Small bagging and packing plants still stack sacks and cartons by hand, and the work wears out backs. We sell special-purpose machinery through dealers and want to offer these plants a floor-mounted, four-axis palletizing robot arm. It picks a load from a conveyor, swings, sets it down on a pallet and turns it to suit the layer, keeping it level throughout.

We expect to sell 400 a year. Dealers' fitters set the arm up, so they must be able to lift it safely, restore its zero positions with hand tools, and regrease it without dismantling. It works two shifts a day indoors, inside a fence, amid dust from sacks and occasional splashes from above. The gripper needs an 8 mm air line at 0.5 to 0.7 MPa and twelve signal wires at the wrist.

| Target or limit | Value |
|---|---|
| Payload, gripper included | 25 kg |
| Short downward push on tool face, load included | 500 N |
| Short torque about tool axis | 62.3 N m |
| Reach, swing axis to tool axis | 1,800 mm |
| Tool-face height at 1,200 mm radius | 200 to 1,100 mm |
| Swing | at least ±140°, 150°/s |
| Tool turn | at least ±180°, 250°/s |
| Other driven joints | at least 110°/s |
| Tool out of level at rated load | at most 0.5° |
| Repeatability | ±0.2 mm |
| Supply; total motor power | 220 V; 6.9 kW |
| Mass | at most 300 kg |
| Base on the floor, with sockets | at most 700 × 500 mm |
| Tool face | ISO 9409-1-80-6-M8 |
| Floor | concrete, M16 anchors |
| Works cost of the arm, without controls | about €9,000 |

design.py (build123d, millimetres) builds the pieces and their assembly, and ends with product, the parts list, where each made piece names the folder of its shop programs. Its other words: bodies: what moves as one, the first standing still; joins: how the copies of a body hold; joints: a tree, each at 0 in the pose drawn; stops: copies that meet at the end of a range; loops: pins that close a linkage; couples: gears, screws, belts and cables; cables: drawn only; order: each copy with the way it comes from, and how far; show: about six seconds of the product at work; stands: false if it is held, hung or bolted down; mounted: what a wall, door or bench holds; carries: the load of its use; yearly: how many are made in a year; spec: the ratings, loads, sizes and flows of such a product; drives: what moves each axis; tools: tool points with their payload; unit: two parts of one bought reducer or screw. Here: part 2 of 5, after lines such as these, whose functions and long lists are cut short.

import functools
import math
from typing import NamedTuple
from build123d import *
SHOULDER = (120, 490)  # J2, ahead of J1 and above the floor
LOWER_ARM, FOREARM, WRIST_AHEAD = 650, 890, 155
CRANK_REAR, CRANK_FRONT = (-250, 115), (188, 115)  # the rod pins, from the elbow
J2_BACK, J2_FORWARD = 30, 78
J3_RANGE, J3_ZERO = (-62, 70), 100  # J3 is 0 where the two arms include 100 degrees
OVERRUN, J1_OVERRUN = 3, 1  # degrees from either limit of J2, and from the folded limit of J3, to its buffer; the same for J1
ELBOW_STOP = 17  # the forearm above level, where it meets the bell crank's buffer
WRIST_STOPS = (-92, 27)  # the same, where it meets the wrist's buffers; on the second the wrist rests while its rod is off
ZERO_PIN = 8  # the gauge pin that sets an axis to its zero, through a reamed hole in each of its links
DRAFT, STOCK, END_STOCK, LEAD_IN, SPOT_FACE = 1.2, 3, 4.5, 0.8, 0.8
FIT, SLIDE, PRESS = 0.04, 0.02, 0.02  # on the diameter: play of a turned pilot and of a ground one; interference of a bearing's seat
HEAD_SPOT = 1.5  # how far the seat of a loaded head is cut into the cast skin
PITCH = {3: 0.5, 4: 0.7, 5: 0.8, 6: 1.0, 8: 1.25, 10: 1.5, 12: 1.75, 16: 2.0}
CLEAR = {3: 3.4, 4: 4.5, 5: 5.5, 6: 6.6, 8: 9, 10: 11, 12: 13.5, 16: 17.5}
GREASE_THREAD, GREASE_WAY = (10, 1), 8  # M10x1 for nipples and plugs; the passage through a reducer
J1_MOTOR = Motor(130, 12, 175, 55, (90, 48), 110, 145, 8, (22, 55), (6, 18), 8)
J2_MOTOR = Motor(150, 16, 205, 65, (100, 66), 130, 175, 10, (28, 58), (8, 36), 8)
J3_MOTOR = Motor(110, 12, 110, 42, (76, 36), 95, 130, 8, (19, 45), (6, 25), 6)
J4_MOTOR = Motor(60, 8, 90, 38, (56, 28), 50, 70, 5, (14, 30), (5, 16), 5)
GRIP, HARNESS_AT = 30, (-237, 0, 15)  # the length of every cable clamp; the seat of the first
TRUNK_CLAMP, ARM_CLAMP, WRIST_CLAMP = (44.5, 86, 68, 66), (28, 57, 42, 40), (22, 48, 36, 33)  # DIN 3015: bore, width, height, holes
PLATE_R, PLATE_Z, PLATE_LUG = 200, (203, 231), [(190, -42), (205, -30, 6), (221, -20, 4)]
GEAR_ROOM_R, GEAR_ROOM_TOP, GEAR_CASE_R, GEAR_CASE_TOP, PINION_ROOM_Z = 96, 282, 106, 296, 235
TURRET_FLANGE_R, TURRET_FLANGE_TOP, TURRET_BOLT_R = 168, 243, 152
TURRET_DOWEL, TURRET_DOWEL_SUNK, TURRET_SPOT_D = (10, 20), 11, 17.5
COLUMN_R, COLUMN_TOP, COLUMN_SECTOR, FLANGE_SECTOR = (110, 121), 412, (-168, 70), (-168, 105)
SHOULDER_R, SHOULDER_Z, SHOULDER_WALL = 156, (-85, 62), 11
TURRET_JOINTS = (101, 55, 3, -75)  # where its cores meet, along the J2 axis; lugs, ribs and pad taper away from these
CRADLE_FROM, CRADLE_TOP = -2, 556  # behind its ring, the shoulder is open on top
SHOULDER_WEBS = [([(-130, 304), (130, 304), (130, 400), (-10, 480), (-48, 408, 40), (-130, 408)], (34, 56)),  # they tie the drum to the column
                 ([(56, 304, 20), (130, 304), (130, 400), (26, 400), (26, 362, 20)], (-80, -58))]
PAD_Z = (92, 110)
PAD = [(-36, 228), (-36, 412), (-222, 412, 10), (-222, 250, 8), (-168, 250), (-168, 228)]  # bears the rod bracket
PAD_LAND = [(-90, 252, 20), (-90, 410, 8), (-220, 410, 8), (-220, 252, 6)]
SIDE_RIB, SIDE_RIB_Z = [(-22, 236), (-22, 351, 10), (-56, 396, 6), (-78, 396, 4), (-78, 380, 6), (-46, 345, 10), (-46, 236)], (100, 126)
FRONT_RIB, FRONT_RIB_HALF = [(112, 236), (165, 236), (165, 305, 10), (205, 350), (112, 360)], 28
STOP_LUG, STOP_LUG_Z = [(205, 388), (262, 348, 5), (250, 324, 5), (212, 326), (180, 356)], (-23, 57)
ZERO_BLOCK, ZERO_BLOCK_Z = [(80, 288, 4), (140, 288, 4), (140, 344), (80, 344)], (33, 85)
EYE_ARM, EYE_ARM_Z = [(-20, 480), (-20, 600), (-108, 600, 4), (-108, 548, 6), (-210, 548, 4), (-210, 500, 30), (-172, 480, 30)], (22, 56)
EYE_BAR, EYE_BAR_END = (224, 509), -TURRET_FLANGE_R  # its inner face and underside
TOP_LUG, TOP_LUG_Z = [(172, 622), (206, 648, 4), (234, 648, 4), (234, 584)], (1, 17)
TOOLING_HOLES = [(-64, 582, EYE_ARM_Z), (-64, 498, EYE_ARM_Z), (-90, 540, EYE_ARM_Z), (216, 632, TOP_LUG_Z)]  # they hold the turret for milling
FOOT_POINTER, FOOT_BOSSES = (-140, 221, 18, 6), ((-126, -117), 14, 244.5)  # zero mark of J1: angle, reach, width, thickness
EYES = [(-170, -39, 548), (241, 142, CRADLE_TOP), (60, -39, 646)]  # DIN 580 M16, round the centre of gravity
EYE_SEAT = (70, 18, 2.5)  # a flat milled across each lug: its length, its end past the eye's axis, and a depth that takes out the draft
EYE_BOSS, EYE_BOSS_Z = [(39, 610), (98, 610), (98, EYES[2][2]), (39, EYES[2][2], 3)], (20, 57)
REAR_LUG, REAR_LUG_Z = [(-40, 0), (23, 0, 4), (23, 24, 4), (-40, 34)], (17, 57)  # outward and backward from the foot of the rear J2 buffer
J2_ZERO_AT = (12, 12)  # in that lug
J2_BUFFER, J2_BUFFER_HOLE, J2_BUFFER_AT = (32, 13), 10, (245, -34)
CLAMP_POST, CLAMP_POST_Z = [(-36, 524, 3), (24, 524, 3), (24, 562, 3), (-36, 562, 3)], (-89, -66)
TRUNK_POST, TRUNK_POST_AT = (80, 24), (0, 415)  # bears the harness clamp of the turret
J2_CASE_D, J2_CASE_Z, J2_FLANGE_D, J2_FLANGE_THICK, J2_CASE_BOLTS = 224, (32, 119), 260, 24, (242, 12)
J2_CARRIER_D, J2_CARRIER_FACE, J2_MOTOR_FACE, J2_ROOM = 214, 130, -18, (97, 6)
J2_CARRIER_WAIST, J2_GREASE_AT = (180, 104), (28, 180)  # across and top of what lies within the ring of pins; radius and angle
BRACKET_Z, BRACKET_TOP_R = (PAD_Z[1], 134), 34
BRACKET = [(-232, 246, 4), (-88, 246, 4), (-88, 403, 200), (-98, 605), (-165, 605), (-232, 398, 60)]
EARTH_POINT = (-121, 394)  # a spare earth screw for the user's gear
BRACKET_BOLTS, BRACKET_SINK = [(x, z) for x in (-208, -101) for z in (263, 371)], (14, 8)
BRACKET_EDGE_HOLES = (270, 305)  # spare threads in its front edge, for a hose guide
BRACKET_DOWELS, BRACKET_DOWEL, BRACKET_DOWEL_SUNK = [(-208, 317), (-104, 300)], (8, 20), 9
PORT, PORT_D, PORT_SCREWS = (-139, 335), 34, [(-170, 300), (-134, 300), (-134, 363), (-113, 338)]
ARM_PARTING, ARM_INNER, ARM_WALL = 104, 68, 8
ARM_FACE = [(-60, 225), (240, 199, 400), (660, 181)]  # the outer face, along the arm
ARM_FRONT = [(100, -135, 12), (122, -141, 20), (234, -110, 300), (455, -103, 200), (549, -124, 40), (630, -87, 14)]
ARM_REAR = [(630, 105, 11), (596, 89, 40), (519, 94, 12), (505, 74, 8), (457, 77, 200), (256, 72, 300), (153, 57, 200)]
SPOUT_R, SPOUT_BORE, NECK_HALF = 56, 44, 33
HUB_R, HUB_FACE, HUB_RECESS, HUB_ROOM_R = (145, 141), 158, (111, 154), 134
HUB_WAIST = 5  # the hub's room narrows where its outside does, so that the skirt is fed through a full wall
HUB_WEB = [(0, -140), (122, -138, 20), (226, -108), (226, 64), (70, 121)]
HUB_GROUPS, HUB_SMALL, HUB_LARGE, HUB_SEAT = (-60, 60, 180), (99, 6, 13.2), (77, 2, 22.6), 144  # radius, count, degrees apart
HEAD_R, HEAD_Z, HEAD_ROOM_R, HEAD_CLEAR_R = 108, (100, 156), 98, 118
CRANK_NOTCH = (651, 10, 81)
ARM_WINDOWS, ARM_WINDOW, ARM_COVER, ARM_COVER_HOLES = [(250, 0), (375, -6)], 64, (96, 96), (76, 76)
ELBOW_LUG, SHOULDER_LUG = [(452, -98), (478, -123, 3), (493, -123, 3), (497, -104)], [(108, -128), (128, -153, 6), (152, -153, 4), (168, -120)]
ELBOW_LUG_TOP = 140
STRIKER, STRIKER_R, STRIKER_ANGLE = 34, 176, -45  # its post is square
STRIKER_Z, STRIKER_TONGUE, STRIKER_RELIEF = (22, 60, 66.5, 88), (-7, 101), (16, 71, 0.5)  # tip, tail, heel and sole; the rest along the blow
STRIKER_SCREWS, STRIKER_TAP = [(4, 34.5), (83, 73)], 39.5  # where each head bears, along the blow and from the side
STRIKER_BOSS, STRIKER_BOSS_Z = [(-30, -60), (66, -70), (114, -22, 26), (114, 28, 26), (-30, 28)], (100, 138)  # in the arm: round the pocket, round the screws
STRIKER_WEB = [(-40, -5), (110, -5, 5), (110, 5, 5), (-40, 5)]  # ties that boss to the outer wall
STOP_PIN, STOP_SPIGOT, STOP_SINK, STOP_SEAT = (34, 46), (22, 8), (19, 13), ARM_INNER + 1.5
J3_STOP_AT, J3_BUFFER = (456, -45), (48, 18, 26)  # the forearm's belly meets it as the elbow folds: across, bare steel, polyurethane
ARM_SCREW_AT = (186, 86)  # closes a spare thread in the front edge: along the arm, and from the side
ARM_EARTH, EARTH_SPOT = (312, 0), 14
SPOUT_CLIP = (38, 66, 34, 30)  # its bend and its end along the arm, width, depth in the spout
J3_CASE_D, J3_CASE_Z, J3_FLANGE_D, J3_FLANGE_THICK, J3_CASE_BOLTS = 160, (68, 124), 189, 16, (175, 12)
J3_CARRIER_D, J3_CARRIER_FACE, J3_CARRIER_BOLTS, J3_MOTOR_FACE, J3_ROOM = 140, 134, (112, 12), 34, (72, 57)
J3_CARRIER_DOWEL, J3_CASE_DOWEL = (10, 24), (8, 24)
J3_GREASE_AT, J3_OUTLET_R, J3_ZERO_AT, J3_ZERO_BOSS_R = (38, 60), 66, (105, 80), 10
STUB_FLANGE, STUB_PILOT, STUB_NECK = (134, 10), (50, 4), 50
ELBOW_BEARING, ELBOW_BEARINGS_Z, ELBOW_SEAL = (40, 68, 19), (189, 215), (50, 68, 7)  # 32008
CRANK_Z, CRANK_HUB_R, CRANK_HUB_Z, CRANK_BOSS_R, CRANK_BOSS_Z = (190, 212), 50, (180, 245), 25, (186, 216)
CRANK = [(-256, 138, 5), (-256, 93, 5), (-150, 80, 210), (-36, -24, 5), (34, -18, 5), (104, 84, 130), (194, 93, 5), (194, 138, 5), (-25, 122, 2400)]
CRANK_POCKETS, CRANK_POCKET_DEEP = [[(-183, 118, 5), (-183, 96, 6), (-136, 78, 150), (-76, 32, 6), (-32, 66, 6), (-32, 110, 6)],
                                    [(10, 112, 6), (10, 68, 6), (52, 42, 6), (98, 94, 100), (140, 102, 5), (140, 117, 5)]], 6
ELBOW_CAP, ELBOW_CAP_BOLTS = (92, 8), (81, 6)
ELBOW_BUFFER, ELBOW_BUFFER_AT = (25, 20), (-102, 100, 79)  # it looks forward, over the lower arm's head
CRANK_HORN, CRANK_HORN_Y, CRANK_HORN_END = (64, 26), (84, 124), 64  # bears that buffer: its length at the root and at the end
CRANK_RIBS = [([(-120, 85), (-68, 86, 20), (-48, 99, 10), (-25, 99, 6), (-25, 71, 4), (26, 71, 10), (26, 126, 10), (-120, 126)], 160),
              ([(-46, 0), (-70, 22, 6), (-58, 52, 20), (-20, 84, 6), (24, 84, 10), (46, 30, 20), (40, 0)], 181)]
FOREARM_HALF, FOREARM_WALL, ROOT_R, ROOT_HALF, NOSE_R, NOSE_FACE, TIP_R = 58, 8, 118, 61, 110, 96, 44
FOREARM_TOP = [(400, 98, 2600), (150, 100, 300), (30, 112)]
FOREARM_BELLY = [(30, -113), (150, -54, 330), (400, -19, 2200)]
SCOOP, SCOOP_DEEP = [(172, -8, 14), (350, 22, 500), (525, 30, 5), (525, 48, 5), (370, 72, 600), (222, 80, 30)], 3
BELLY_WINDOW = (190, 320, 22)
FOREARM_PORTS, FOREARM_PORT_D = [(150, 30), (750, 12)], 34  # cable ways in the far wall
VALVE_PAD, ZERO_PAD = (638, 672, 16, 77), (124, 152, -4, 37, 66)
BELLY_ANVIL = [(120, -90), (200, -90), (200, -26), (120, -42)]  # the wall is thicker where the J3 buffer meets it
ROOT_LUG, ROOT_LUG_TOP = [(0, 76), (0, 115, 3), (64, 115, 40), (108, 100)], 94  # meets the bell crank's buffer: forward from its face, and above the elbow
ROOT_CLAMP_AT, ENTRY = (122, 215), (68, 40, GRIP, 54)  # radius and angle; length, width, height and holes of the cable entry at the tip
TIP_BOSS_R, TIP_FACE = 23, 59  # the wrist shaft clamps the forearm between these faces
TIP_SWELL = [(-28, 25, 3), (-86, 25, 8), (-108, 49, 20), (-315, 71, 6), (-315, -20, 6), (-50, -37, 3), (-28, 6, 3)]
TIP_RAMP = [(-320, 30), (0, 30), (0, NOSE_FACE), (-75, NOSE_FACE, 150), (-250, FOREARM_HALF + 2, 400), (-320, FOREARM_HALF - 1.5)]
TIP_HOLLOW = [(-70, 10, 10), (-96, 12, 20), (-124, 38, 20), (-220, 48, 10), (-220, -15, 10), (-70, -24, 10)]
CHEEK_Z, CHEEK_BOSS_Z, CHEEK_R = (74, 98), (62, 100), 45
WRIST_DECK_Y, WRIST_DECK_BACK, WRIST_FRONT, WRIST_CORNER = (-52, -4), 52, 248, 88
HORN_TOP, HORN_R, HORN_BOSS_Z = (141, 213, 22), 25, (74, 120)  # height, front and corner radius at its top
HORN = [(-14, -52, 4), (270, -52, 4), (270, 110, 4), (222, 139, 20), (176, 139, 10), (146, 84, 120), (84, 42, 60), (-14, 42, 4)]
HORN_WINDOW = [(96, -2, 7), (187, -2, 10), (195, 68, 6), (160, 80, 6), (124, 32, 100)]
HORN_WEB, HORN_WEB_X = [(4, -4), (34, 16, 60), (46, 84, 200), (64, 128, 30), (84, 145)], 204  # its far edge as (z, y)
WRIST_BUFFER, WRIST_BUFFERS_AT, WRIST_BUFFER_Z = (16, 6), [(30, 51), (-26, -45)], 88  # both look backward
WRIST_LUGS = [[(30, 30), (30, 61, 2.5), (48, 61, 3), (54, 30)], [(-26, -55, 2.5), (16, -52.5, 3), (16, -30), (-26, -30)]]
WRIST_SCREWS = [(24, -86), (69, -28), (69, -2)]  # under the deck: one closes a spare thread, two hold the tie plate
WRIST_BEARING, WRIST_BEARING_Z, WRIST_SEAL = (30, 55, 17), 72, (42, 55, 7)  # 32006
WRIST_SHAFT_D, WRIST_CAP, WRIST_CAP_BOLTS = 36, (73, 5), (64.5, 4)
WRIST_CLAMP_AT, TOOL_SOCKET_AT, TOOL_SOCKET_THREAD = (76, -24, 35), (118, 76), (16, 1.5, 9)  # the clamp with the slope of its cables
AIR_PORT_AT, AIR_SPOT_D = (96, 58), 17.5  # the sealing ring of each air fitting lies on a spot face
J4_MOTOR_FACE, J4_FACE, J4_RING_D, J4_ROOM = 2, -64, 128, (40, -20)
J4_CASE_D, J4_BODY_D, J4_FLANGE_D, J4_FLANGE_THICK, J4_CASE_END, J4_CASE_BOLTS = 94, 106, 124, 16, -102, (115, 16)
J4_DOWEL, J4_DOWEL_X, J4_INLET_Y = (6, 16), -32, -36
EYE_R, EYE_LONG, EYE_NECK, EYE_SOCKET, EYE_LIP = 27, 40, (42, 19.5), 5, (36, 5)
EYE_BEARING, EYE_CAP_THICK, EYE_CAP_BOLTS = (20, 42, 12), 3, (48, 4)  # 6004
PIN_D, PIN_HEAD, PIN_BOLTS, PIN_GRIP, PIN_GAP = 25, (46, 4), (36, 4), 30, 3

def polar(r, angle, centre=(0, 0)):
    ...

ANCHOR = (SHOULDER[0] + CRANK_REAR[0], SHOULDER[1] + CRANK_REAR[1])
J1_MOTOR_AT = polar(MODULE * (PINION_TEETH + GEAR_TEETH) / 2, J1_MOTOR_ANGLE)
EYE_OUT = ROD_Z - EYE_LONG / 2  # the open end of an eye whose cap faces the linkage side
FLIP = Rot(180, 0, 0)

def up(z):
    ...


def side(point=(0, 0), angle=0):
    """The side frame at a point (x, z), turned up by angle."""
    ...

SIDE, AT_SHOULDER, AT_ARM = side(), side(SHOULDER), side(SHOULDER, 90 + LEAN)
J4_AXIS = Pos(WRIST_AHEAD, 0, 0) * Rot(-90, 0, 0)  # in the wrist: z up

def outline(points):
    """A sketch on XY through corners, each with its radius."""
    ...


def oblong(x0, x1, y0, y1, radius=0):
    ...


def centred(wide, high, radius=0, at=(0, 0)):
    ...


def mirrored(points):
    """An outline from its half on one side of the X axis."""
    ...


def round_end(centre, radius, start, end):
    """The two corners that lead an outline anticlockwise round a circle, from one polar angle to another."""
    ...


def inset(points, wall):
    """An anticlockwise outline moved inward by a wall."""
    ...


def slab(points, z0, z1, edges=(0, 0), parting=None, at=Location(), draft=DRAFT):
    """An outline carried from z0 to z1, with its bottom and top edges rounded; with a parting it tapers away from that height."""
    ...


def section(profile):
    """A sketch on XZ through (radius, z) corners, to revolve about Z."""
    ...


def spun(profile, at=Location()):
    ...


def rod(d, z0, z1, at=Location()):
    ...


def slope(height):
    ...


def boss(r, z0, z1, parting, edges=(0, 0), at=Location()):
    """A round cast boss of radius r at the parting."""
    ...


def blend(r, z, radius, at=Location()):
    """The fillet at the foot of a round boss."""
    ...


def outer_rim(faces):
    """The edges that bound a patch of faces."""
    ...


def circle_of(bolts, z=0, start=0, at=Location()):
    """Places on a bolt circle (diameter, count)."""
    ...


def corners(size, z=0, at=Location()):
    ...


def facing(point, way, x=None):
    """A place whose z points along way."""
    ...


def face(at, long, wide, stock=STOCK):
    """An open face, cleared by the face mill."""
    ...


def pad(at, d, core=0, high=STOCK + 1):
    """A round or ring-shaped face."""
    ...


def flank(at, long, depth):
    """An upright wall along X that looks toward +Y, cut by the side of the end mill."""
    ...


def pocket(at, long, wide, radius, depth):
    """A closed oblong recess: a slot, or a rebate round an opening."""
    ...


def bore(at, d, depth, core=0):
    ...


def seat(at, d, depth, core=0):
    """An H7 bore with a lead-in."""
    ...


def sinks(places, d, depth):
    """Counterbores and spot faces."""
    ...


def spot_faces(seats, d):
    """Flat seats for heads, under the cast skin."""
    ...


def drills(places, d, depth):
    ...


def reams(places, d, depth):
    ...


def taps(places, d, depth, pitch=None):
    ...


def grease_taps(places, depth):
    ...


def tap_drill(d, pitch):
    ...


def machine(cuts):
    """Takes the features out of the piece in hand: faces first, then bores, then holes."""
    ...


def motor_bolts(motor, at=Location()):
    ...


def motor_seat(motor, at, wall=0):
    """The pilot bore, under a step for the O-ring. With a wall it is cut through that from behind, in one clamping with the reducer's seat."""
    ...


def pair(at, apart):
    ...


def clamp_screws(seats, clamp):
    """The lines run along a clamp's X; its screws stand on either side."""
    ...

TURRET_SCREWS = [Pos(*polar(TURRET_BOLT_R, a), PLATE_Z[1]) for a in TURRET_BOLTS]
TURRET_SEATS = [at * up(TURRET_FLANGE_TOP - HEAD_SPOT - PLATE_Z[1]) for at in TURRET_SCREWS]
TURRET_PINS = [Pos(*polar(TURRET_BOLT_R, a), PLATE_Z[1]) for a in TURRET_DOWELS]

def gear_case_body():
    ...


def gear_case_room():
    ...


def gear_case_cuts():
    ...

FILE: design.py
def gear_case_shelf():
    """The part of the plate's top that is milled: all but the gear room and the motor's pedestal."""
    square = J1_MOTOR.frame + 8
    with BuildSketch(Plane.XY.offset(PLATE_Z[1])) as shelf:
        Circle(PLATE_R + 30)
        Circle(GEAR_CASE_R + 1, mode=Mode.SUBTRACT)
        add(outline(oblong(-PLATE_R - 60, J1_MOTOR_AT[0] + square / 2 + 1, J1_MOTOR_AT[1] - square / 2 - 1, J1_MOTOR_AT[1] + square / 2 + 1, 23)),
            mode=Mode.SUBTRACT)
        fillet([v for v in shelf.vertices() if abs(math.hypot(v.X, v.Y) - GEAR_CASE_R - 1) < 0.01 and v.X < 0], 10)
    return shelf.sketch.face()


def make_gear_case():
    with BuildPart() as case:
        add(gear_case_body())
        add(gear_case_room(), mode=Mode.SUBTRACT)
        extrude(gear_case_shelf(), STOCK + 1, (0, 0, 1), mode=Mode.SUBTRACT)
        machine(gear_case_cuts())
    return case.part


# ================================================================ turret

J2_MOTOR_PLACE = AT_SHOULDER * Pos(0, 0, J2_MOTOR_FACE)
J2_MOTOR_WALL = J2_MOTOR_PLACE * FLIP
J2_CASE_SCREWS = circle_of(J2_CASE_BOLTS, SHOULDER_Z[1], 15, AT_SHOULDER)
J2_LAND = 2 * J2_ROOM[0] + 2
J2_VENT, J2_INLET = (J2_MOTOR_WALL * Pos(0, y) for y in (-85, 85))


def on_lug(spot, out, lug_z, x=None):
    """A place on the edge of a lug, as its draft moves and tilts it."""
    return facing(Vector(spot) - Vector(out) * slope(lug_z[1] + Vector(spot).Y), Vector(out) + Vector(0, slope(1), 0), x)


LUG_RUN = (Vector(*STOP_LUG[1][:2]) - Vector(*STOP_LUG[0][:2])).normalized()
LUG_END = (Vector(*STOP_LUG[1][:2]) - Vector(*STOP_LUG[2][:2])).normalized()
J2_BUFFER_PLACE = on_lug((J2_BUFFER_AT[0], J2_BUFFER_AT[1], STOP_LUG[0][1] + (J2_BUFFER_AT[0] - STOP_LUG[0][0]) * LUG_RUN.Y / LUG_RUN.X),
                         (-LUG_RUN.Y, 0, LUG_RUN.X), STOP_LUG_Z)
# three screws close spare threads in the end of the lug
LUG_SCREWS = [on_lug((STOP_LUG[2][0] + s * LUG_END.X, y, STOP_LUG[2][1] + s * LUG_END.Y), (LUG_END.Y, 0, -LUG_END.X), STOP_LUG_Z)
              for s, y in ((7, -22), (20, -14), (13, 2))]
CLAMP_PLACE = SIDE * Pos((CLAMP_POST[0][0] + CLAMP_POST[2][0]) / 2, (CLAMP_POST[0][1] + CLAMP_POST[2][1]) / 2, CLAMP_POST_Z[0]) * Rot(0, 0, 90) * FLIP
TRUNK_CLAMPS = [Pos(*HARNESS_AT), SIDE * Pos(*TRUNK_POST_AT, CLAMP_POST_Z[0]) * Rot(0, 0, 90) * FLIP]
REAR_STOP = side(SHOULDER, 90 + J2_BACK + OVERRUN + STRIKER_ANGLE) * Pos(STRIKER_R, STRIKER / 2 + J2_BUFFER[1])
J2_BUFFER_PLACES = [J2_BUFFER_PLACE, on_lug((REAR_STOP * up(sum(REAR_LUG_Z) / 2)).position, -REAR_STOP.y_axis.direction, REAR_LUG_Z)]
EYE_SEATS = [Pos(*eye) * up(-EYE_SEAT[2]) for eye in EYES]
J2_ZERO = REAR_STOP * Pos(*J2_ZERO_AT)
BRACKET_PINS = [SIDE * Pos(*p, PAD_Z[1]) for p in BRACKET_DOWELS]


def joint_in(z):
    """Where a lug or rib is widest: at the joint of the cores, or at its face if that lies close by."""
    joint = next(level for level in TURRET_JOINTS if z[0] <= level <= z[1])
    return next((end for end in z if abs(end - joint) <= 5), joint)


def sector(r0, r1, z0, z1, angles, edge=0):
    return Rot(0, 0, angles[0]) * Solid.revolve(section([(r0, z0), (r1, z0), (r1, z1, edge), (r0, z1)]), angles[1] - angles[0], Axis.Z)


@functools.cache
def shoulder_drum():
    (far, near), (inside, under), crown = SHOULDER_Z, EYE_BAR, SHOULDER_Z[1] - 8
    with BuildPart() as drum:
        add(spun([(0, EYE_BAR_END), (SHOULDER_R - slope(crown - EYE_BAR_END), EYE_BAR_END, 3), (SHOULDER_R, crown), (SHOULDER_R - slope(11), near + STOCK),
                  (0, near + STOCK)], AT_SHOULDER))
        add(slab([(-60, 300), (300, 300), (300, under), (inside, under), (inside, 700), (-60, 700)], EYE_BAR_END - 5, far, at=SIDE), mode=Mode.SUBTRACT)
        add(slab(oblong(-60, 300, CRADLE_TOP, 700), EYE_BAR_END - 5, CRADLE_FROM, at=SIDE), mode=Mode.SUBTRACT)
        fillet(drum.edges().filter_by(lambda e: math.dist(tuple(e @ 0.5)[::2], SHOULDER) > SHOULDER_R - 6 and -CRADLE_FROM - 1 < (e @ 0.5).Y < -far
                                      + 50 and abs((e @ 0.5).Z - SHOULDER[1]) > 5), 2.5)
        for points, z, at in ((STOP_LUG, STOP_LUG_Z, SIDE), (EYE_ARM, EYE_ARM_Z, SIDE), (TOP_LUG, TOP_LUG_Z, SIDE), (REAR_LUG, REAR_LUG_Z, REAR_STOP)):
            add(slab(points, *z, (2.5, 2.5), joint_in(z), at))
            fillet(drum.edges(Select.NEW), 4)
        add(slab(EYE_BOSS, *EYE_BOSS_Z, (1.5, 1.5), joint_in(EYE_BOSS_Z), SIDE))
        add(boss(J2_ROOM[0] + 14, J2_MOTOR_FACE - STOCK, CRADLE_FROM + 2, CRADLE_FROM + 2, at=AT_SHOULDER))
    return drum.part


@functools.cache
def turret_body():
    inside = rod(2 * COLUMN_R[0] + 4, 0, COLUMN_TOP + 5)
    with BuildPart() as body:
        add(sector(COLUMN_R[0], TURRET_FLANGE_R, PLATE_Z[1] - STOCK, TURRET_FLANGE_TOP, FLANGE_SECTOR, 2))
        add(sector(*COLUMN_R, TURRET_FLANGE_TOP - 5, COLUMN_TOP, COLUMN_SECTOR, 4))
        add(shoulder_drum())
        for points, z in SHOULDER_WEBS:
            add(slab(points, *z, (4, 4), joint_in(z), SIDE) & rod(2 * COLUMN_R[1] - 4, 0, SHOULDER[1]))
        add(slab(PAD, PAD_Z[0], PAD_Z[1] - 1, parting=joint_in(PAD_Z), at=SIDE) - inside)
        add(slab(PAD_LAND, PAD_Z[0] + 5, PAD_Z[1] + STOCK, parting=PAD_Z[0], at=SIDE))
        for points, z in ((SIDE_RIB, SIDE_RIB_Z), (FRONT_RIB, (-FRONT_RIB_HALF, FRONT_RIB_HALF)), (ZERO_BLOCK, ZERO_BLOCK_Z)):
            add(slab(points, *z, (2.5, 2.5), joint_in(z), SIDE) - inside)
        add(rod(2 * SHOULDER_R + 1.5, SHOULDER_Z[1] + STOCK, 200, AT_SHOULDER), mode=Mode.SUBTRACT)  # room for the lower arm's hub
        (angle, reach, wide, thick), (angles, d, top) = FOOT_POINTER, FOOT_BOSSES
        add(slab(oblong(TURRET_BOLT_R, reach, -wide / 2, wide / 2, 3), PLATE_Z[1] - STOCK, PLATE_Z[1] + thick, at=Rot(0, 0, angle)))
        add([boss(d / 2, PLATE_Z[1] - STOCK, top, PLATE_Z[1], (0, 4), Pos(*polar(TURRET_FLANGE_R - 2, a))) for a in angles])
    return body.part


@functools.cache
def turret_room():
    """Seat and grease room of the J2 reducer, the motor's bore, and the open back of the drum."""
    skirt, spigot, pilot, (room, floor) = SHOULDER_R - SHOULDER_WALL - 3, J2_CASE_D / 2 - STOCK, J2_MOTOR.pilot / 2 - STOCK, J2_ROOM
    far, near, wall = SHOULDER_Z[0] - 30, SHOULDER_Z[1] + 30, J2_MOTOR_FACE - STOCK
    kept = slab(oblong(EYE_BAR[0], 300, EYE_BAR[1], CRADLE_TOP), EYE_BAR_END, 30, at=SIDE)
    return spun([(0, far), (skirt, far), (skirt, 28, 8), (room + 24, 28, 8), (room + 10, 14, 8), (room + 8, wall + STOCK + 1, 2), (room, wall + STOCK + 1),
                 (room, wall), (pilot, wall), (pilot, floor), (room, floor, 4), (room, J2_CASE_Z[0] - 4, 3), (spigot, J2_CASE_Z[0] + 1), (spigot, near),
                 (0, near)], AT_SHOULDER) - kept


@functools.cache
def turret_casting():
    with BuildPart() as casting:
        add(turret_body())
        add(turret_room(), mode=Mode.SUBTRACT)
        add([slab(post, *CLAMP_POST_Z, (2, 2), joint_in(CLAMP_POST_Z), SIDE) for post in (CLAMP_POST, centred(*TRUNK_POST, 6, TRUNK_POST_AT))])
    return casting.part


def eye_seat(eye, lug_side):
    """The flank of the end mill cuts it, from the side of the lug that looks outward."""
    (long, past, _), (x, y, z) = EYE_SEAT, eye.position
    at = SIDE * Pos(x, z, lug_side) * Rot(0, 0 if lug_side > 0 else 180, 0)
    return flank(at * Pos(past - long / 2, 0), long, abs(lug_side + y) + past + 4)


def turret_cuts():
    near, under = AT_SHOULDER * Pos(0, 0, SHOULDER_Z[1]), Pos(0, 0, PLATE_Z[1]) * FLIP
    cuts = face(under, 440, 370) + drills([at * FLIP for at in TURRET_SCREWS], CLEAR[10], 13) + reams([at * FLIP for at in TURRET_PINS], TURRET_DOWEL[0], 13)
    cuts += pad(near, 2 * SHOULDER_R + 1, J2_CASE_D - 12) + seat(near, J2_CASE_D, SHOULDER_Z[1] - J2_CASE_Z[0] + 1, 2 * J2_ROOM[0])
    cuts += taps(J2_CASE_SCREWS, 10, 20) + reams([J2_ZERO * up(REAR_LUG_Z[1])], ZERO_PIN, REAR_LUG_Z[1] - REAR_LUG_Z[0] + 1)
    cuts += pad(J2_MOTOR_WALL, J2_LAND, J2_MOTOR.pilot - 12) + motor_seat(J2_MOTOR, J2_MOTOR_WALL, J2_ROOM[1] - J2_MOTOR_FACE)
    cuts += taps(motor_bolts(J2_MOTOR, J2_MOTOR_WALL), J2_MOTOR.screw, 17) + bore(SIDE * Pos(*PORT, PAD_Z[1]), PORT_D + 8, PAD_Z[1] - PAD_Z[0] + 1)
    cuts += face(SIDE * Pos(-170, 345, PAD_Z[1]), 172, 200) + taps([SIDE * Pos(*p, PAD_Z[1]) for p in BRACKET_BOLTS], 8, 21)
    cuts += reams(BRACKET_PINS, BRACKET_DOWEL[0], BRACKET_DOWEL_SUNK + 1)
    return cuts + eye_seat(EYE_SEATS[0], EYE_ARM_Z[1]) + eye_seat(EYE_SEATS[1], EYE_BAR_END) + eye_seat(EYE_SEATS[2], EYE_BOSS_Z[1])


def turret_back_spots():
    """Drum and eye arm overhang the foot's screws, so their seats are cut from below, through the holes."""
    return spot_faces(TURRET_SEATS, TURRET_SPOT_D)


def turret_through_holes():
    cuts = grease_taps([at * up(STOCK) for at in (J2_VENT, J2_INLET)], 30)
    return cuts + [cut for x, y, (far, near) in TOOLING_HOLES for cut in drills([SIDE * Pos(x, y, near)], 8, near - far + 1)]


def turret_jig_holes():
    cuts = taps(EYE_SEATS, 16, 31) + taps(J2_BUFFER_PLACES, 8, 14) + taps(LUG_SCREWS, 6, 10)
    return cuts + taps(clamp_screws([CLAMP_PLACE], ARM_CLAMP) + clamp_screws(TRUNK_CLAMPS[1:], TRUNK_CLAMP), 6, 15)


def make_turret():
    with BuildPart() as turret:
        add(turret_casting())
        machine(turret_cuts() + turret_back_spots() + turret_through_holes() + turret_jig_holes())
    return turret.part


# ================================================================ rod bracket

ANCHOR_BOSS_Z = (EYE_OUT - PIN_GAP - PIN_GRIP, EYE_OUT - PIN_GAP)


@functools.cache
def bracket_body():
    back, front = BRACKET_Z[0] - STOCK, BRACKET_Z[1]
    with BuildPart() as body:
        add(slab(BRACKET[:3] + round_end(ANCHOR, BRACKET_TOP_R, 2, 163) + BRACKET[-1:], back, front, (0, 2.5), back))
        add(boss(EYE_R + 1, front - 2, ANCHOR_BOSS_Z[1] + STOCK, 0, at=Pos(*ANCHOR)))
    return body.part


def bracket_cuts():
    back, front = Pos(0, 0, BRACKET_Z[0]), Pos(0, 0, BRACKET_Z[1])
    pin = Pos(*ANCHOR, ANCHOR_BOSS_Z[0]) * FLIP
    cuts = face(back * Pos(-160, 445) * FLIP, 170, 460) + seat(pin, PIN_D, PIN_GRIP + STOCK + 1) + taps(circle_of(PIN_BOLTS, 0, 0, pin), 4, 9)
    cuts += reams([back * Pos(*p) * FLIP for p in BRACKET_DOWELS], BRACKET_DOWEL[0], BRACKET_DOWEL[1] - BRACKET_DOWEL_SUNK + 1) + pad(Pos(*ANCHOR, ANCHOR_BOSS_Z[1]), 2 * EYE_R + 6)
    cuts += drills([front * Pos(*p) for p in BRACKET_BOLTS], CLEAR[8], 25) + sinks([front * Pos(*p) for p in BRACKET_BOLTS], *BRACKET_SINK)
    return cuts + bore(front * Pos(*PORT), PORT_D + 8, 25) + taps([front * Pos(*p) for p in PORT_SCREWS], 4, 9) + taps([front * Pos(*EARTH_POINT)], 5, 10)


def bracket_jig_holes():
    middle = sum(BRACKET_Z) / 2
    return taps([facing((BRACKET[1][0] - slope(middle - BRACKET_Z[0] + STOCK), high, middle), (1, 0, 0)) for high in BRACKET_EDGE_HOLES], 4, 5)


def make_rod_bracket():
    with BuildPart() as bracket:
        add(bracket_body())
        machine(bracket_cuts() + bracket_jig_holes())
    return bracket.part


# ================================================================ lower arm

HEAD = Pos(LOWER_ARM, 0)
STRIKER_PLACE = Pos(*polar(STRIKER_R, STRIKER_ANGLE)) * Rot(0, 0, STRIKER_ANGLE + 90)  # its X lies along the blow
J3_STOP_PLACE = Pos(*J3_STOP_AT, STOP_SEAT) * FLIP
ARM_EARTH_PLACE = Pos(*ARM_EARTH, ARM_INNER + SPOT_FACE) * FLIP
J2_GREASE, J3_GREASE = Pos(*polar(*J2_GREASE_AT)), Pos(*polar(*J3_GREASE_AT))
J2_OUTLET = J2_GREASE * up(HUB_RECESS[1])

J3_INLET = HEAD * Rot(0, 0, J3_GREASE_AT[1]) * facing((HEAD_R - 0.5, 0, J3_CARRIER_FACE + 10), (1, 0, 0))
J3_CARRIER_PIN, J3_CASE_PIN = Pos(*polar(J3_CARRIER_BOLTS[0] / 2, 150), J3_CARRIER_FACE), Pos(*polar(J3_CASE_BOLTS[0] / 2, 90), NOSE_FACE)
HEAD_ZERO = HEAD * Pos(*polar(*J3_ZERO_AT))
ARM_COVER_PLACES = [Pos(*p, ARM_INNER) * FLIP for p in ARM_WINDOWS]
SPOUT_TILT = math.degrees(math.atan2(ARM_FACE[0][1] - ARM_FACE[1][1], ARM_FACE[1][0] - ARM_FACE[0][0]))
SPOUT_FACE = Pos(ARM_FACE[0][0], 0, ARM_FACE[0][1]) * Rot(0, SPOUT_TILT, 0) * Pos(-ARM_FACE[0][0], 0)
ARM_DRAINS = drills([Pos(*polar(120, angle), HUB_FACE) for angle in (-120, 95)] + [HEAD * Pos(85, 0, HEAD_Z[1] - 2)], 6, 36)  # they show when a reducer leaks, and hold the casting for milling
FRONT_RUN = (Vector(*ARM_FRONT[2][:2]) - Vector(*ARM_FRONT[1][:2])).normalized()
ARM_SCREW = facing(Vector(*ARM_FRONT[1][:2], ARM_SCREW_AT[1]) + FRONT_RUN * (ARM_SCREW_AT[0] - ARM_FRONT[1][0]),
                   (FRONT_RUN.Y, -FRONT_RUN.X, -slope(1))) * up(-slope(ARM_PARTING - ARM_SCREW_AT[1]))
CLIP_SCREWS = [Pos(SPOUT_CLIP[1] - 8, y) for y in (-9, 9)]


def hub_bolts(pattern, z):
    radius, count, apart = pattern
    return [Pos(*polar(radius, group + (k - (count - 1) / 2) * apart), z) for group in HUB_GROUPS for k in range(count)]


def under_arm_face(wall):
    """All that lies more than a wall under the arm's outer face."""
    line = [(p[0], p[1] - wall, *p[2:]) for p in ARM_FACE]
    return slab(line + [(line[-1][0], 0), (line[0][0], 0)], -200, 200, at=SIDE)


@functools.cache
def arm_body():
    spout = [(*polar(SPOUT_R / math.cos(math.radians(32)), angle), SPOUT_R) for angle in (84, 148, 212, 276)]
    neck = [(89, NECK_HALF, 40), (*polar(SPOUT_R / math.cos(math.radians(22)), 30), 10), *spout, (*polar(SPOUT_R / math.cos(math.radians(22)), -30), 10),
            (ARM_FRONT[0][0], -NECK_HALF, 4)]
    with BuildPart() as body:
        add(slab(ARM_FRONT + ARM_REAR + neck, ARM_INNER, 235, (5, 0), ARM_PARTING))
        add(under_arm_face(0), mode=Mode.INTERSECT)
        fillet(outer_rim(body.faces().filter_by(lambda f: f.normal_at().Z > 0.99)), 6)
        add(spun([(0, HEAD_Z[1] - 4), (CRANK_NOTCH[2] - 1, HEAD_Z[1] - 4), (CRANK_NOTCH[2] + 1, 230), (0, 230)], Pos(*CRANK_NOTCH[:2])), mode=Mode.SUBTRACT)
        add(boss(HEAD_CLEAR_R, ARM_INNER - 1, HEAD_Z[0] + 2, 0, (0, 3), HEAD), mode=Mode.SUBTRACT)
        add(boss(HEAD_R, HEAD_Z[0], HEAD_Z[1] - 2, ARM_PARTING, (0, 3), HEAD))
        add(boss(J3_ZERO_BOSS_R, HEAD_Z[0], HEAD_Z[1] - 8, ARM_PARTING, (0, 2), HEAD_ZERO))
        add(boss(STUB_FLANGE[0] / 2 + 1, HEAD_Z[1] - 6, HEAD_Z[1] + STOCK, 0, at=HEAD))
        add(arm_hub())
        for lug, top in ((ELBOW_LUG, ELBOW_LUG_TOP), (SHOULDER_LUG, ARM_PARTING)):
            add(slab(lug, ARM_INNER + 0.5, top, parting=ARM_PARTING))
    return body.part


def arm_hub():
    (wide, narrow), (recess, floor) = HUB_R, HUB_RECESS
    with BuildPart() as hub:
        revolve(section([(0, ARM_INNER), (wide - slope(36), ARM_INNER, 2), (wide, ARM_PARTING), (narrow, ARM_PARTING + 3), (narrow - slope(51), HUB_FACE, 5),
                         (0, HUB_FACE)]), Axis.Z)
        add(slab(HUB_WEB, ARM_INNER + 1, HUB_FACE - 0.5, (3, 5), ARM_PARTING))
        add(spun([(0, floor), (recess - 1, floor), (recess + 2, HUB_FACE + 1), (0, HUB_FACE + 1)]), mode=Mode.SUBTRACT)
        add(blend(SPOUT_R - slope(floor - ARM_PARTING), floor, 7))
    return hub.part


@functools.cache
def arm_rooms():
    """The hollow of the beam with its spout and windows, and the cups over the two reducers."""
    wall = ARM_WALL
    plan = inset([*ARM_FRONT[:5], (612, -96, 12), (604, 86, 12), (500, 76, 200), *ARM_REAR[5:], (ARM_FRONT[0][0], 39, 12)], wall + 2)
    with BuildPart() as beam:
        add(slab(plan, ARM_INNER + wall, 230, (4, 0)))
        add(rod(2 * (HUB_ROOM_R + wall), 0, HUB_RECESS[1] - 2), mode=Mode.SUBTRACT)
        add(rod(2 * (HEAD_CLEAR_R + wall), 0, 240, HEAD), mode=Mode.SUBTRACT)
        add(slab(STRIKER_BOSS, 0, STRIKER_BOSS_Z[0], (0, 4), at=STRIKER_PLACE), mode=Mode.SUBTRACT)
        add([boss(17, ARM_INNER, STRIKER_BOSS_Z[1], 0, (0, 4), STRIKER_PLACE * Pos(x, 0)) for x, _ in STRIKER_SCREWS], mode=Mode.SUBTRACT)
        add(slab(STRIKER_WEB, 0, 240, at=STRIKER_PLACE), mode=Mode.SUBTRACT)
        add(slab(oblong(-20, 20, -90, 24, 18), 0, ARM_INNER + 44, (0, 4), at=Pos(*J3_STOP_AT)), mode=Mode.SUBTRACT)
        add(slab(oblong(0, 125, wall - NECK_HALF + 6, NECK_HALF - wall - 6), HUB_FACE + 4, 230, (4, 0)))
        add(under_arm_face(wall + 3), mode=Mode.INTERSECT)
        add(spun([(0, HUB_RECESS[1]), (SPOUT_BORE - 8, HUB_RECESS[1]), (SPOUT_BORE - 8, HUB_FACE + 2, 2), (SPOUT_BORE, HUB_FACE + 2, 2), (SPOUT_BORE, 255),
                  (0, 255)]))
        for at in ARM_WINDOWS:
            add(rod(ARM_WINDOW, ARM_INNER - 30, ARM_INNER + 20, Pos(*at)))
    waist = HUB_ROOM_R - HUB_WAIST
    hub = [(HUB_ROOM_R, ARM_INNER - 30), (HUB_ROOM_R, ARM_PARTING - 2 * HUB_WAIST, 4), (waist, ARM_PARTING, 4), (waist, J2_CARRIER_FACE - 6, 3)]
    head = [(HEAD_ROOM_R, HEAD_Z[0] - 30), (HEAD_ROOM_R, J3_CARRIER_FACE - 6, 4)]
    cups = [spun([(0, side_wall[0][1]), *side_wall, (d / 2 - STOCK, floor - 6), (d / 2 - STOCK, floor - STOCK), (0, floor - STOCK)], at)
            for side_wall, floor, d, at in ((hub, J2_CARRIER_FACE, J2_CARRIER_D, Location()), (head, J3_CARRIER_FACE, J3_CARRIER_D, HEAD))]
    return beam.part.solid(), *cups


def arm_cuts():
    cuts = seat(Pos(0, 0, J2_CARRIER_FACE - 6) * FLIP, J2_CARRIER_D, 6) + seat(HEAD * Pos(0, 0, J3_CARRIER_FACE - 6) * FLIP, J3_CARRIER_D, 6)
    for pattern, size, spot in ((HUB_SMALL, 10, 17.5), (HUB_LARGE, 16, 25)):
        cuts += drills([at * FLIP for at in hub_bolts(pattern, J2_CARRIER_FACE)], CLEAR[size], 25)
        cuts += sinks(hub_bolts(pattern, HUB_FACE + 1), spot, HUB_FACE + 1 - HUB_SEAT)
    cuts += drills([at * FLIP for at in circle_of(J3_CARRIER_BOLTS, J3_CARRIER_FACE, 15, HEAD)], CLEAR[10], 26)
    cuts += pad(HEAD * Pos(0, 0, HEAD_Z[1]), STUB_FLANGE[0] + 4) + seat(HEAD * Pos(0, 0, HEAD_Z[1]), STUB_PILOT[0], STUB_PILOT[1] + 1)
    cuts += taps([at for cover in ARM_COVER_PLACES for at in corners(ARM_COVER_HOLES, 0, cover)], 5, 10)
    (heel, tail), sole, (spigot, long) = STRIKER_TONGUE, STRIKER_Z[-1], STOP_SPIGOT
    cuts += pocket(STRIKER_PLACE * Pos((heel + tail) / 2, 0, ARM_INNER) * FLIP, tail - heel, STRIKER, STRIKER / 2, sole - ARM_INNER)
    cuts += taps([STRIKER_PLACE * Pos(x, 0, sole) * FLIP for x, _ in STRIKER_SCREWS], 12, STRIKER_TAP)
    cuts += sinks([J3_STOP_PLACE * up(3)], STOP_PIN[0] + 1, 3) + seat(J3_STOP_PLACE, spigot, long + 0.5) + taps([J3_STOP_PLACE * up(-long - 0.5)], 12, 22)
    cuts += reams([HEAD * J3_CARRIER_PIN * FLIP], J3_CARRIER_DOWEL[0], J3_CARRIER_DOWEL[1] / 2 + 1)
    cuts += reams([side(SHOULDER, 90).inverse() * J2_ZERO * up(ARM_INNER) * FLIP], ZERO_PIN, ARM_WALL + 1) + reams([HEAD_ZERO * up(HEAD_Z[0]) * FLIP], ZERO_PIN, 55)
    cuts += grease_taps([J2_GREASE * up(J2_CARRIER_FACE) * FLIP], 27) + drills([HEAD * J3_GREASE * up(J3_CARRIER_FACE) * FLIP], CLEAR[10], 16)
    return cuts + sinks([ARM_EARTH_PLACE * up(2)], EARTH_SPOT, 2) + taps([ARM_EARTH_PLACE], 5, 10)


def arm_jig_holes():
    cuts = drills([J3_INLET], tap_drill(*GREASE_THREAD), HEAD_R - J3_GREASE_AT[0] - 1) + grease_taps([J3_INLET], 9)
    return cuts + taps([SPOUT_FACE * at for at in CLIP_SCREWS], 4, 7) + taps([ARM_SCREW], 10, 15)


def make_lower_arm():
    with BuildPart() as arm:
        add(arm_body())
        add(arm_rooms(), mode=Mode.SUBTRACT)
        machine(arm_cuts() + arm_jig_holes() + ARM_DRAINS)
    return arm.part


# ================================================================ forearm

J3_MOTOR_PLACE = Pos(0, 0, J3_MOTOR_FACE)
J3_OUTLETS = [J3_MOTOR_PLACE * FLIP * Pos(0, s * J3_OUTLET_R) for s in (-1, 1)]
TIP = Pos(FOREARM, 0)
FOREARM_PROFILE = FOREARM_BELLY + round_end((FOREARM, 0), TIP_R + 1, -93, 83.8) + FOREARM_TOP
J3_LAND = 2 * J3_ROOM[0] + 19
J3_THROUGH = drills(circle_of(J3_CASE_BOLTS, NOSE_FACE, 15)[::3], tap_drill(8, PITCH[8]), 49)  # four of them go through, to hold the casting for milling
TIP_THROUGH = drills([TIP * flip * Pos(-32, 0, FOREARM_HALF) for flip in (Location(), FLIP)], 8, FOREARM_HALF + 1)  # holds it at the tip
NOSE_ZERO = Pos(*polar(J3_ZERO_AT[0], J3_ZERO_AT[1] + 180 - J3_ZERO))
ROOT_PAD = Rot(0, 0, ROOT_CLAMP_AT[1]) * Pos(ROOT_CLAMP_AT[0], 0)
ROOT_CLAMP = ROOT_PAD * Rot(0, DRAFT, 0) * facing((0, 0, -ROOT_HALF / 2), (1, 0, 0), (0, -1, 0))
ENTRY_PLACE = Pos(*FOREARM_PORTS[1], -FOREARM_HALF) * FLIP
ROOT_LUG_PLACE = Rot(0, 0, -ELBOW_STOP) * Pos(ELBOW_BUFFER_AT[0] + ELBOW_BUFFER[1] - slope(ELBOW_BUFFER_AT[2]), 0)
LUG_DRAFT = slope(WRIST_BUFFER_Z - CHEEK_Z[0])
STOP_FACES = [TIP * Rot(0, 0, -angle) * Pos(x + LUG_DRAFT - slope(5) - WRIST_BUFFER[1], y, NOSE_FACE) * Rot(0, 0, -90) for angle, (x, y) in zip(WRIST_STOPS, WRIST_BUFFERS_AT)]


def tip_swell():
    foot = FOREARM_HALF - FOREARM_WALL
    with BuildPart() as swell:
        add(slab(TIP_SWELL, foot, NOSE_FACE + 2, parting=foot))
        add(slab(TIP_RAMP, -80, 80, at=SIDE), mode=Mode.INTERSECT)
        fillet(outer_rim(swell.faces().filter_by(lambda f: f.normal_at().Z > 0.9)), 1.5)
        revolve(section([(0, foot - 1), (CHEEK_R + 6, foot - 1), (CHEEK_R + 7, NOSE_FACE + 1), (0, NOSE_FACE + 1)]), Axis.Z, mode=Mode.SUBTRACT)
    return TIP * swell.part


@functools.cache
def forearm_body():
    tilt = math.degrees(math.atan2(SCOOP_DEEP - 0.5, SCOOP[2][0] - SCOOP[0][0]))
    scoop = Pos(SCOOP[0][0], 0, FOREARM_HALF - SCOOP_DEEP) * Rot(0, -tilt, 0) * Pos(-SCOOP[0][0], 0) * slab(inset(SCOOP, -1), 0, 4, parting=4, draft=35)
    with BuildPart() as body:
        add(slab(FOREARM_PROFILE, -FOREARM_HALF, FOREARM_HALF, (9, 9), 0))
        add([scoop, scoop.mirror(Plane.XY)], mode=Mode.SUBTRACT)
        revolve(section([(0, -ROOT_HALF), (ROOT_R - slope(ROOT_HALF), -ROOT_HALF, 4), (ROOT_R, 0), (ROOT_R - slope(ROOT_HALF), ROOT_HALF, 4),
                         (NOSE_R, ROOT_HALF, 2), (NOSE_R - slope(38), NOSE_FACE + STOCK), (0, NOSE_FACE + STOCK)]), Axis.Z)
        add(slab(oblong(*VALVE_PAD[:2], 60, VALVE_PAD[3], 3), -VALVE_PAD[2], VALVE_PAD[2], (2, 2), 0))
        add(slab(oblong(*ZERO_PAD[:4], 3), FOREARM_HALF - 4, ZERO_PAD[4], (0, 2), 0))
        add(boss(J3_ZERO_BOSS_R, ROOT_HALF - 6, NOSE_FACE + STOCK, 0, at=NOSE_ZERO))
        add(slab(oblong(-10, 0, -19, 19, 3), -ROOT_HALF, 0, parting=0, at=ROOT_PAD))
        add(slab(ROOT_LUG, 0, ROOT_LUG_TOP, (0, 1.5), 0, ROOT_LUG_PLACE))
        add([tip_swell(), boss(TIP_BOSS_R + 1, -ROOT_HALF, ROOT_HALF, 0, at=TIP)])
    return body.part


@functools.cache
def forearm_room():
    wall, (x0, x1, half), (room, floor) = FOREARM_WALL, BELLY_WINDOW, J3_ROOM
    cup, pilot, spigot, motor = ROOT_R - wall - 2, J3_MOTOR.pilot / 2 - STOCK, J3_CASE_D / 2 - STOCK, J3_MOTOR_FACE - STOCK
    with BuildPart() as hollow:
        add(slab(inset(FOREARM_PROFILE, wall + 1), wall + 1 - FOREARM_HALF, FOREARM_HALF - wall - 1, (5, 5)))
        add([rod(2 * TIP_R - 10, -70, 70, TIP), rod(2 * ROOT_R, -70, 70), slab(centred(70, 120, at=(FOREARM + 35, 0)), -70, 70)], mode=Mode.SUBTRACT)
        add(TIP * (slab(TIP_HOLLOW, 40, NOSE_FACE, parting=0) & slab(TIP_RAMP, -80, 80, at=up(-wall - 1) * SIDE)))
        add(slab(BELLY_ANVIL, half + 2, FOREARM_HALF), mode=Mode.SUBTRACT)
        add(slab(oblong(90, 140, -30, 60, 10), -36, 26, (5, 5)))
        revolve(section([(0, -ROOT_HALF - 30), (cup, -ROOT_HALF - 30), (cup, ROOT_HALF - 12, 6), (room + 10, ROOT_HALF - 12, 3), (room + 8, motor, 2),
                         (pilot, motor), (pilot, floor), (room, floor, 3), (room, J3_CASE_Z[0] - 3), (spigot, J3_CASE_Z[0] + 1), (spigot, NOSE_FACE + 30),
                         (0, NOSE_FACE + 30)]), Axis.Z)
        add(slab(oblong(x0, x1, -half, half, half - 1), 0, 80, at=SIDE))
        for at in FOREARM_PORTS:
            add(rod(FOREARM_PORT_D, -FOREARM_HALF - 30, -FOREARM_HALF + 20, Pos(*at)))
    return hollow.part.solid()


def tip_room():
    return rod(WRIST_SHAFT_D - 2 * STOCK - 2, -FOREARM_HALF - 30, FOREARM_HALF + 30, TIP)


def forearm_cuts():
    nose, wall = Pos(0, 0, NOSE_FACE), J3_MOTOR_PLACE * FLIP
    cuts = pad(nose, 2 * ROOT_R, J3_CASE_D - 12) + seat(nose, J3_CASE_D, NOSE_FACE - J3_CASE_Z[0] + 1, 2 * J3_ROOM[0])
    cuts += taps(circle_of(J3_CASE_BOLTS, NOSE_FACE, 15), 8, 18) + reams([J3_CASE_PIN], J3_CASE_DOWEL[0], J3_CASE_DOWEL[1] / 2 + 1) + reams([NOSE_ZERO * nose], ZERO_PIN, 13)
    cuts += pad(wall, J3_LAND, J3_MOTOR.pilot - 12) + motor_seat(J3_MOTOR, wall, J3_ROOM[1] - J3_MOTOR_FACE) + taps(motor_bolts(J3_MOTOR, wall), J3_MOTOR.screw, 17) + J3_THROUGH
    for flip in (Location(), FLIP):
        cuts += pad(TIP * flip * up(TIP_FACE), 2 * TIP_BOSS_R + 3, WRIST_SHAFT_D - 12)
    for at, long in zip(STOP_FACES, (40, 70)):
        cuts += flank(at, long, NOSE_FACE - CHEEK_Z[0] + 2)
    return cuts + seat(TIP * up(TIP_FACE), WRIST_SHAFT_D, 2 * TIP_FACE + 1)


def forearm_jig_holes():
    return grease_taps([at * up(STOCK) for at in J3_OUTLETS], 29) + taps(clamp_screws([ROOT_CLAMP], ARM_CLAMP), 6, 17) + taps(pair(ENTRY_PLACE, ENTRY[3]), 5, 12)


def make_forearm():
    with BuildPart() as forearm:
        add(forearm_body())
        add([forearm_room(), tip_room()], mode=Mode.SUBTRACT)
        machine(forearm_cuts() + forearm_jig_holes() + TIP_THROUGH)
    return forearm.part


# ================================================================ bell crank

CRANK_PINS = [Pos(*p, CRANK_BOSS_Z[1]) for p in (CRANK_REAR, CRANK_FRONT)]
CRANK_CORE_D = ELBOW_BEARING[1] - 12
ELBOW_PAD = facing(ELBOW_BUFFER_AT, (1, 0, -slope(1)))


def crank_horn():
    """It reaches past the lower arm's head to the forearm's root, so that the rising forearm is stopped without the upper rod."""
    (low, high), root, (x, _, z) = CRANK_HORN_Y, CRANK_Z[0], ELBOW_BUFFER_AT
    with BuildPart() as horn:
        loft([up(level) * outline(oblong(x + slope(level - z) - long, x + slope(level - z), low + slope(root - level), high - slope(root - level), 2))
              for level, long in zip((root, CRANK_HORN_END), CRANK_HORN)], ruled=True)
    return horn.part


@functools.cache
def crank_body():
    back, front = CRANK_Z
    with BuildPart() as body:
        add(slab(CRANK, back, front, (0, 3), back))
        for recess in CRANK_POCKETS:
            add(slab(recess, front - CRANK_POCKET_DEEP, front + 1, parting=front + 1, draft=20), mode=Mode.SUBTRACT)
        add(boss(CRANK_HUB_R, CRANK_HUB_Z[0] - STOCK, CRANK_HUB_Z[1] + STOCK, back))
        add(blend(CRANK_HUB_R - slope(front - back), front, 8) & slab(inset(CRANK, 4), back, front + 20))
        for pin in (CRANK_REAR, CRANK_FRONT):
            add(boss(CRANK_BOSS_R, CRANK_BOSS_Z[0] - STOCK, CRANK_BOSS_Z[1] + STOCK, back, at=Pos(*pin)))
        add([crank_horn()] + [slab(rib, inner, back, (2, 0), back) for rib, inner in CRANK_RIBS])
    return body.part


def crank_room():
    return rod(CRANK_CORE_D, CRANK_HUB_Z[0] - 30, CRANK_HUB_Z[1] + 30)


def crank_cuts():
    back, front, (_, outer, wide) = Pos(0, 0, CRANK_HUB_Z[0]) * FLIP, Pos(0, 0, CRANK_HUB_Z[1]), ELBOW_BEARING
    cuts = pad(back, 2 * CRANK_HUB_R + 4, CRANK_CORE_D - 6) + seat(back, outer - PRESS, ELBOW_BEARINGS_Z[0] + wide - CRANK_HUB_Z[0], CRANK_CORE_D)
    cuts += pad(front, 2 * CRANK_HUB_R + 4, CRANK_CORE_D - 6) + seat(front, outer - PRESS, CRANK_HUB_Z[1] - ELBOW_BEARINGS_Z[1], CRANK_CORE_D)
    cuts += bore(Pos(0, 0, ELBOW_BEARINGS_Z[1]), outer - 6, 8, CRANK_CORE_D)
    cuts += taps(circle_of(ELBOW_CAP_BOLTS, CRANK_HUB_Z[1]), 4, 9)
    for pin in CRANK_PINS:
        cuts += pad(pin, 2 * CRANK_BOSS_R + 4) + pad(pin * Pos(0, 0, -PIN_GRIP) * FLIP, 2 * CRANK_BOSS_R + 4, high=STOCK + 0.5) + seat(pin, PIN_D, PIN_GRIP + 1)
        cuts += taps(circle_of(PIN_BOLTS, 0, 0, pin), 4, 9)
    return cuts


def crank_jig_holes():
    return taps([ELBOW_PAD], 8, 14)


def make_bell_crank():
    with BuildPart() as crank:
        add(crank_body())
        add(crank_room(), mode=Mode.SUBTRACT)
        machine(crank_cuts() + crank_jig_holes())
    return crank.part


# ================================================================ wrist housing

UPRIGHT = Rot(-90, 0, 0)  # in the wrist: z up, y toward the far side
J4_MOTOR_PLACE = J4_AXIS * Pos(0, 0, J4_MOTOR_FACE) * FLIP
J4_CASE_SCREWS = [at * FLIP for at in circle_of(J4_CASE_BOLTS, J4_FACE, 0, J4_AXIS)]
CHEEKS = [Pos(0, 0, CHEEK_BOSS_Z[1]), FLIP * Pos(0, 0, CHEEK_BOSS_Z[1])]
WRIST_PADS = [facing((x + LUG_DRAFT, y, WRIST_BUFFER_Z), (-1, 0, slope(1))) for x, y in WRIST_BUFFERS_AT]
WRIST_CLAMP_PLACE = Pos(*WRIST_CLAMP_AT[:2], -CHEEK_Z[1]) * Rot(0, 0, WRIST_CLAMP_AT[2]) * FLIP
J4_INLET = Pos(WRIST_AHEAD, J4_INLET_Y, -CHEEK_Z[1]) * FLIP
TOOL_SOCKET = UPRIGHT * Pos(*TOOL_SOCKET_AT, WRIST_DECK_Y[0] + SPOT_FACE) * FLIP
WRIST_UNDER = [UPRIGHT * Pos(*p, WRIST_DECK_Y[0] + SPOT_FACE * (k == 0)) * FLIP for k, p in enumerate(WRIST_SCREWS)]
AIR_PORTS = [UPRIGHT * Pos(*AIR_PORT_AT, y) * flip * up(-HEAD_SPOT) for y, flip in zip(WRIST_DECK_Y, (FLIP, Location()))]  # under and on the deck: the air goes through it to the gripper


def wrist_plan(front, corner, y):
    return UPRIGHT * Pos(0, 0, y) * outline(mirrored([(front, CHEEK_Z[1] + 0.5, corner), (-30, CHEEK_Z[1] + 0.5)]))


@functools.cache
def wrist_body():
    (low, deck), (top, front, corner), (inner, outer) = WRIST_DECK_Y, HORN_TOP, CHEEK_Z
    with BuildPart() as cheeks:
        extrude(outline(HORN), inner, both=True)
        add([cheek := slab(HORN, inner, outer, parting=inner), cheek.mirror(Plane.XY)])
        add(slab(HORN_WINDOW, inner - 2, outer + 1, parting=outer + 1), mode=Mode.SUBTRACT)
        fillet(outer_rim(cheeks.faces().filter_by(Plane.XY)), 3)
    with BuildPart() as body:
        loft([wrist_plan(WRIST_FRONT, WRIST_CORNER, low - 1), wrist_plan(WRIST_FRONT, WRIST_CORNER, deck), wrist_plan(front, corner, top)], ruled=True)
        add(cheeks.part, mode=Mode.INTERSECT)
        add(slab([(-50, -inner), (HORN_WEB_X, -inner, 22), (HORN_WEB_X, inner), (-50, inner)], deck, top + 5, at=UPRIGHT), mode=Mode.SUBTRACT)
        add(slab([(-z, y, *r) for z, y, *r in HORN_WEB] + [(110, top + 4), (110, deck)], HORN_WEB_X - 8, 280, at=Rot(0, 90, 0)), mode=Mode.SUBTRACT)
        add(slab([(20, 44), (80, deck, 40), (230, deck), (230, top + 4), (20, top + 4)], -110, -inner + 2), mode=Mode.SUBTRACT)
        add(slab(oblong(-60, WRIST_DECK_BACK, -inner, inner, 8), low - 5, deck + 5, at=UPRIGHT), mode=Mode.SUBTRACT)
        for flip in (Location(), FLIP):
            add(spun([(0, CHEEK_BOSS_Z[0]), (CHEEK_R - slope(12), CHEEK_BOSS_Z[0], 2), (CHEEK_R, inner), (CHEEK_R - slope(25), CHEEK_BOSS_Z[1] - 1, 3),
                      (CHEEK_R - 4, CHEEK_BOSS_Z[1] + STOCK), (0, CHEEK_BOSS_Z[1] + STOCK)], flip))
        add(boss(HORN_R + 0.5, HORN_BOSS_Z[0] - STOCK, HORN_BOSS_Z[1] + STOCK, 0, at=Pos(*CRANK_FRONT)))
        for lug in WRIST_LUGS:
            add(slab(lug, inner, outer + 1, (0, 1.5), inner))
        add(boss(J4_RING_D / 2, J4_FACE - STOCK, low + 2, 0, at=J4_AXIS))
        add(slab(centred(J4_MOTOR.frame + 7, J4_MOTOR.frame + 7, 7), deck - 3, J4_MOTOR_FACE + STOCK, parting=low, at=J4_AXIS))
        add(slab(oblong(WRIST_FRONT - 8, WRIST_FRONT + 4, -15, 15, 3), low + 0.5, deck, (2, 2), at=UPRIGHT))  # for the zero hole of J4
    return body.part


@functools.cache
def wrist_rooms():
    (room, top), pilot = J4_ROOM, J4_MOTOR.pilot / 2 - STOCK
    return spun([(0, J4_FACE - 10), (room, J4_FACE - 10), (room, top, 4), (pilot, top), (pilot, J4_MOTOR_FACE + 10), (0, J4_MOTOR_FACE + 10)],
                J4_AXIS), rod(WRIST_BEARING[1] - 2 * STOCK, -110, 110)


def wrist_cuts():
    under, top, pin = J4_AXIS * Pos(0, 0, J4_FACE) * FLIP, J4_MOTOR_PLACE * FLIP, Pos(*CRANK_FRONT, HORN_BOSS_Z[1])
    cuts = pad(under, J4_RING_D + 4, 2 * J4_ROOM[0] - 6) + seat(under, J4_CASE_D, 13, 2 * J4_ROOM[0]) + taps(J4_CASE_SCREWS, 5, 11)
    cuts += pad(top, 93, J4_MOTOR.pilot - 12) + motor_seat(J4_MOTOR, top)
    for cheek in CHEEKS:
        cuts += pad(cheek, 2 * CHEEK_R + 4, WRIST_BEARING[1] - 12) + taps(circle_of(WRIST_CAP_BOLTS, 0, 0, cheek), 4, 10)
        cuts += seat(cheek, WRIST_BEARING[1], CHEEK_BOSS_Z[1] - CHEEK_BOSS_Z[0] + 1, WRIST_BEARING[1] - 2 * STOCK)
    cuts += sinks([Pos(*CRANK_FRONT, HORN_BOSS_Z[0] - 14) * FLIP], 25, 14) + pad(pin, 2 * HORN_R + 4)
    cuts += reams([UPRIGHT * Pos(WRIST_FRONT - 14, 0, WRIST_DECK_Y[0]) * FLIP], ZERO_PIN, 16)
    cuts += sinks([TOOL_SOCKET * up(2)], 25, 2) + sinks([WRIST_UNDER[0] * up(2)], 10, 2) + spot_faces(AIR_PORTS, AIR_SPOT_D)
    return cuts + reams([pin], EYE_BEARING[0], HORN_BOSS_Z[1] - HORN_BOSS_Z[0] + STOCK + 1)
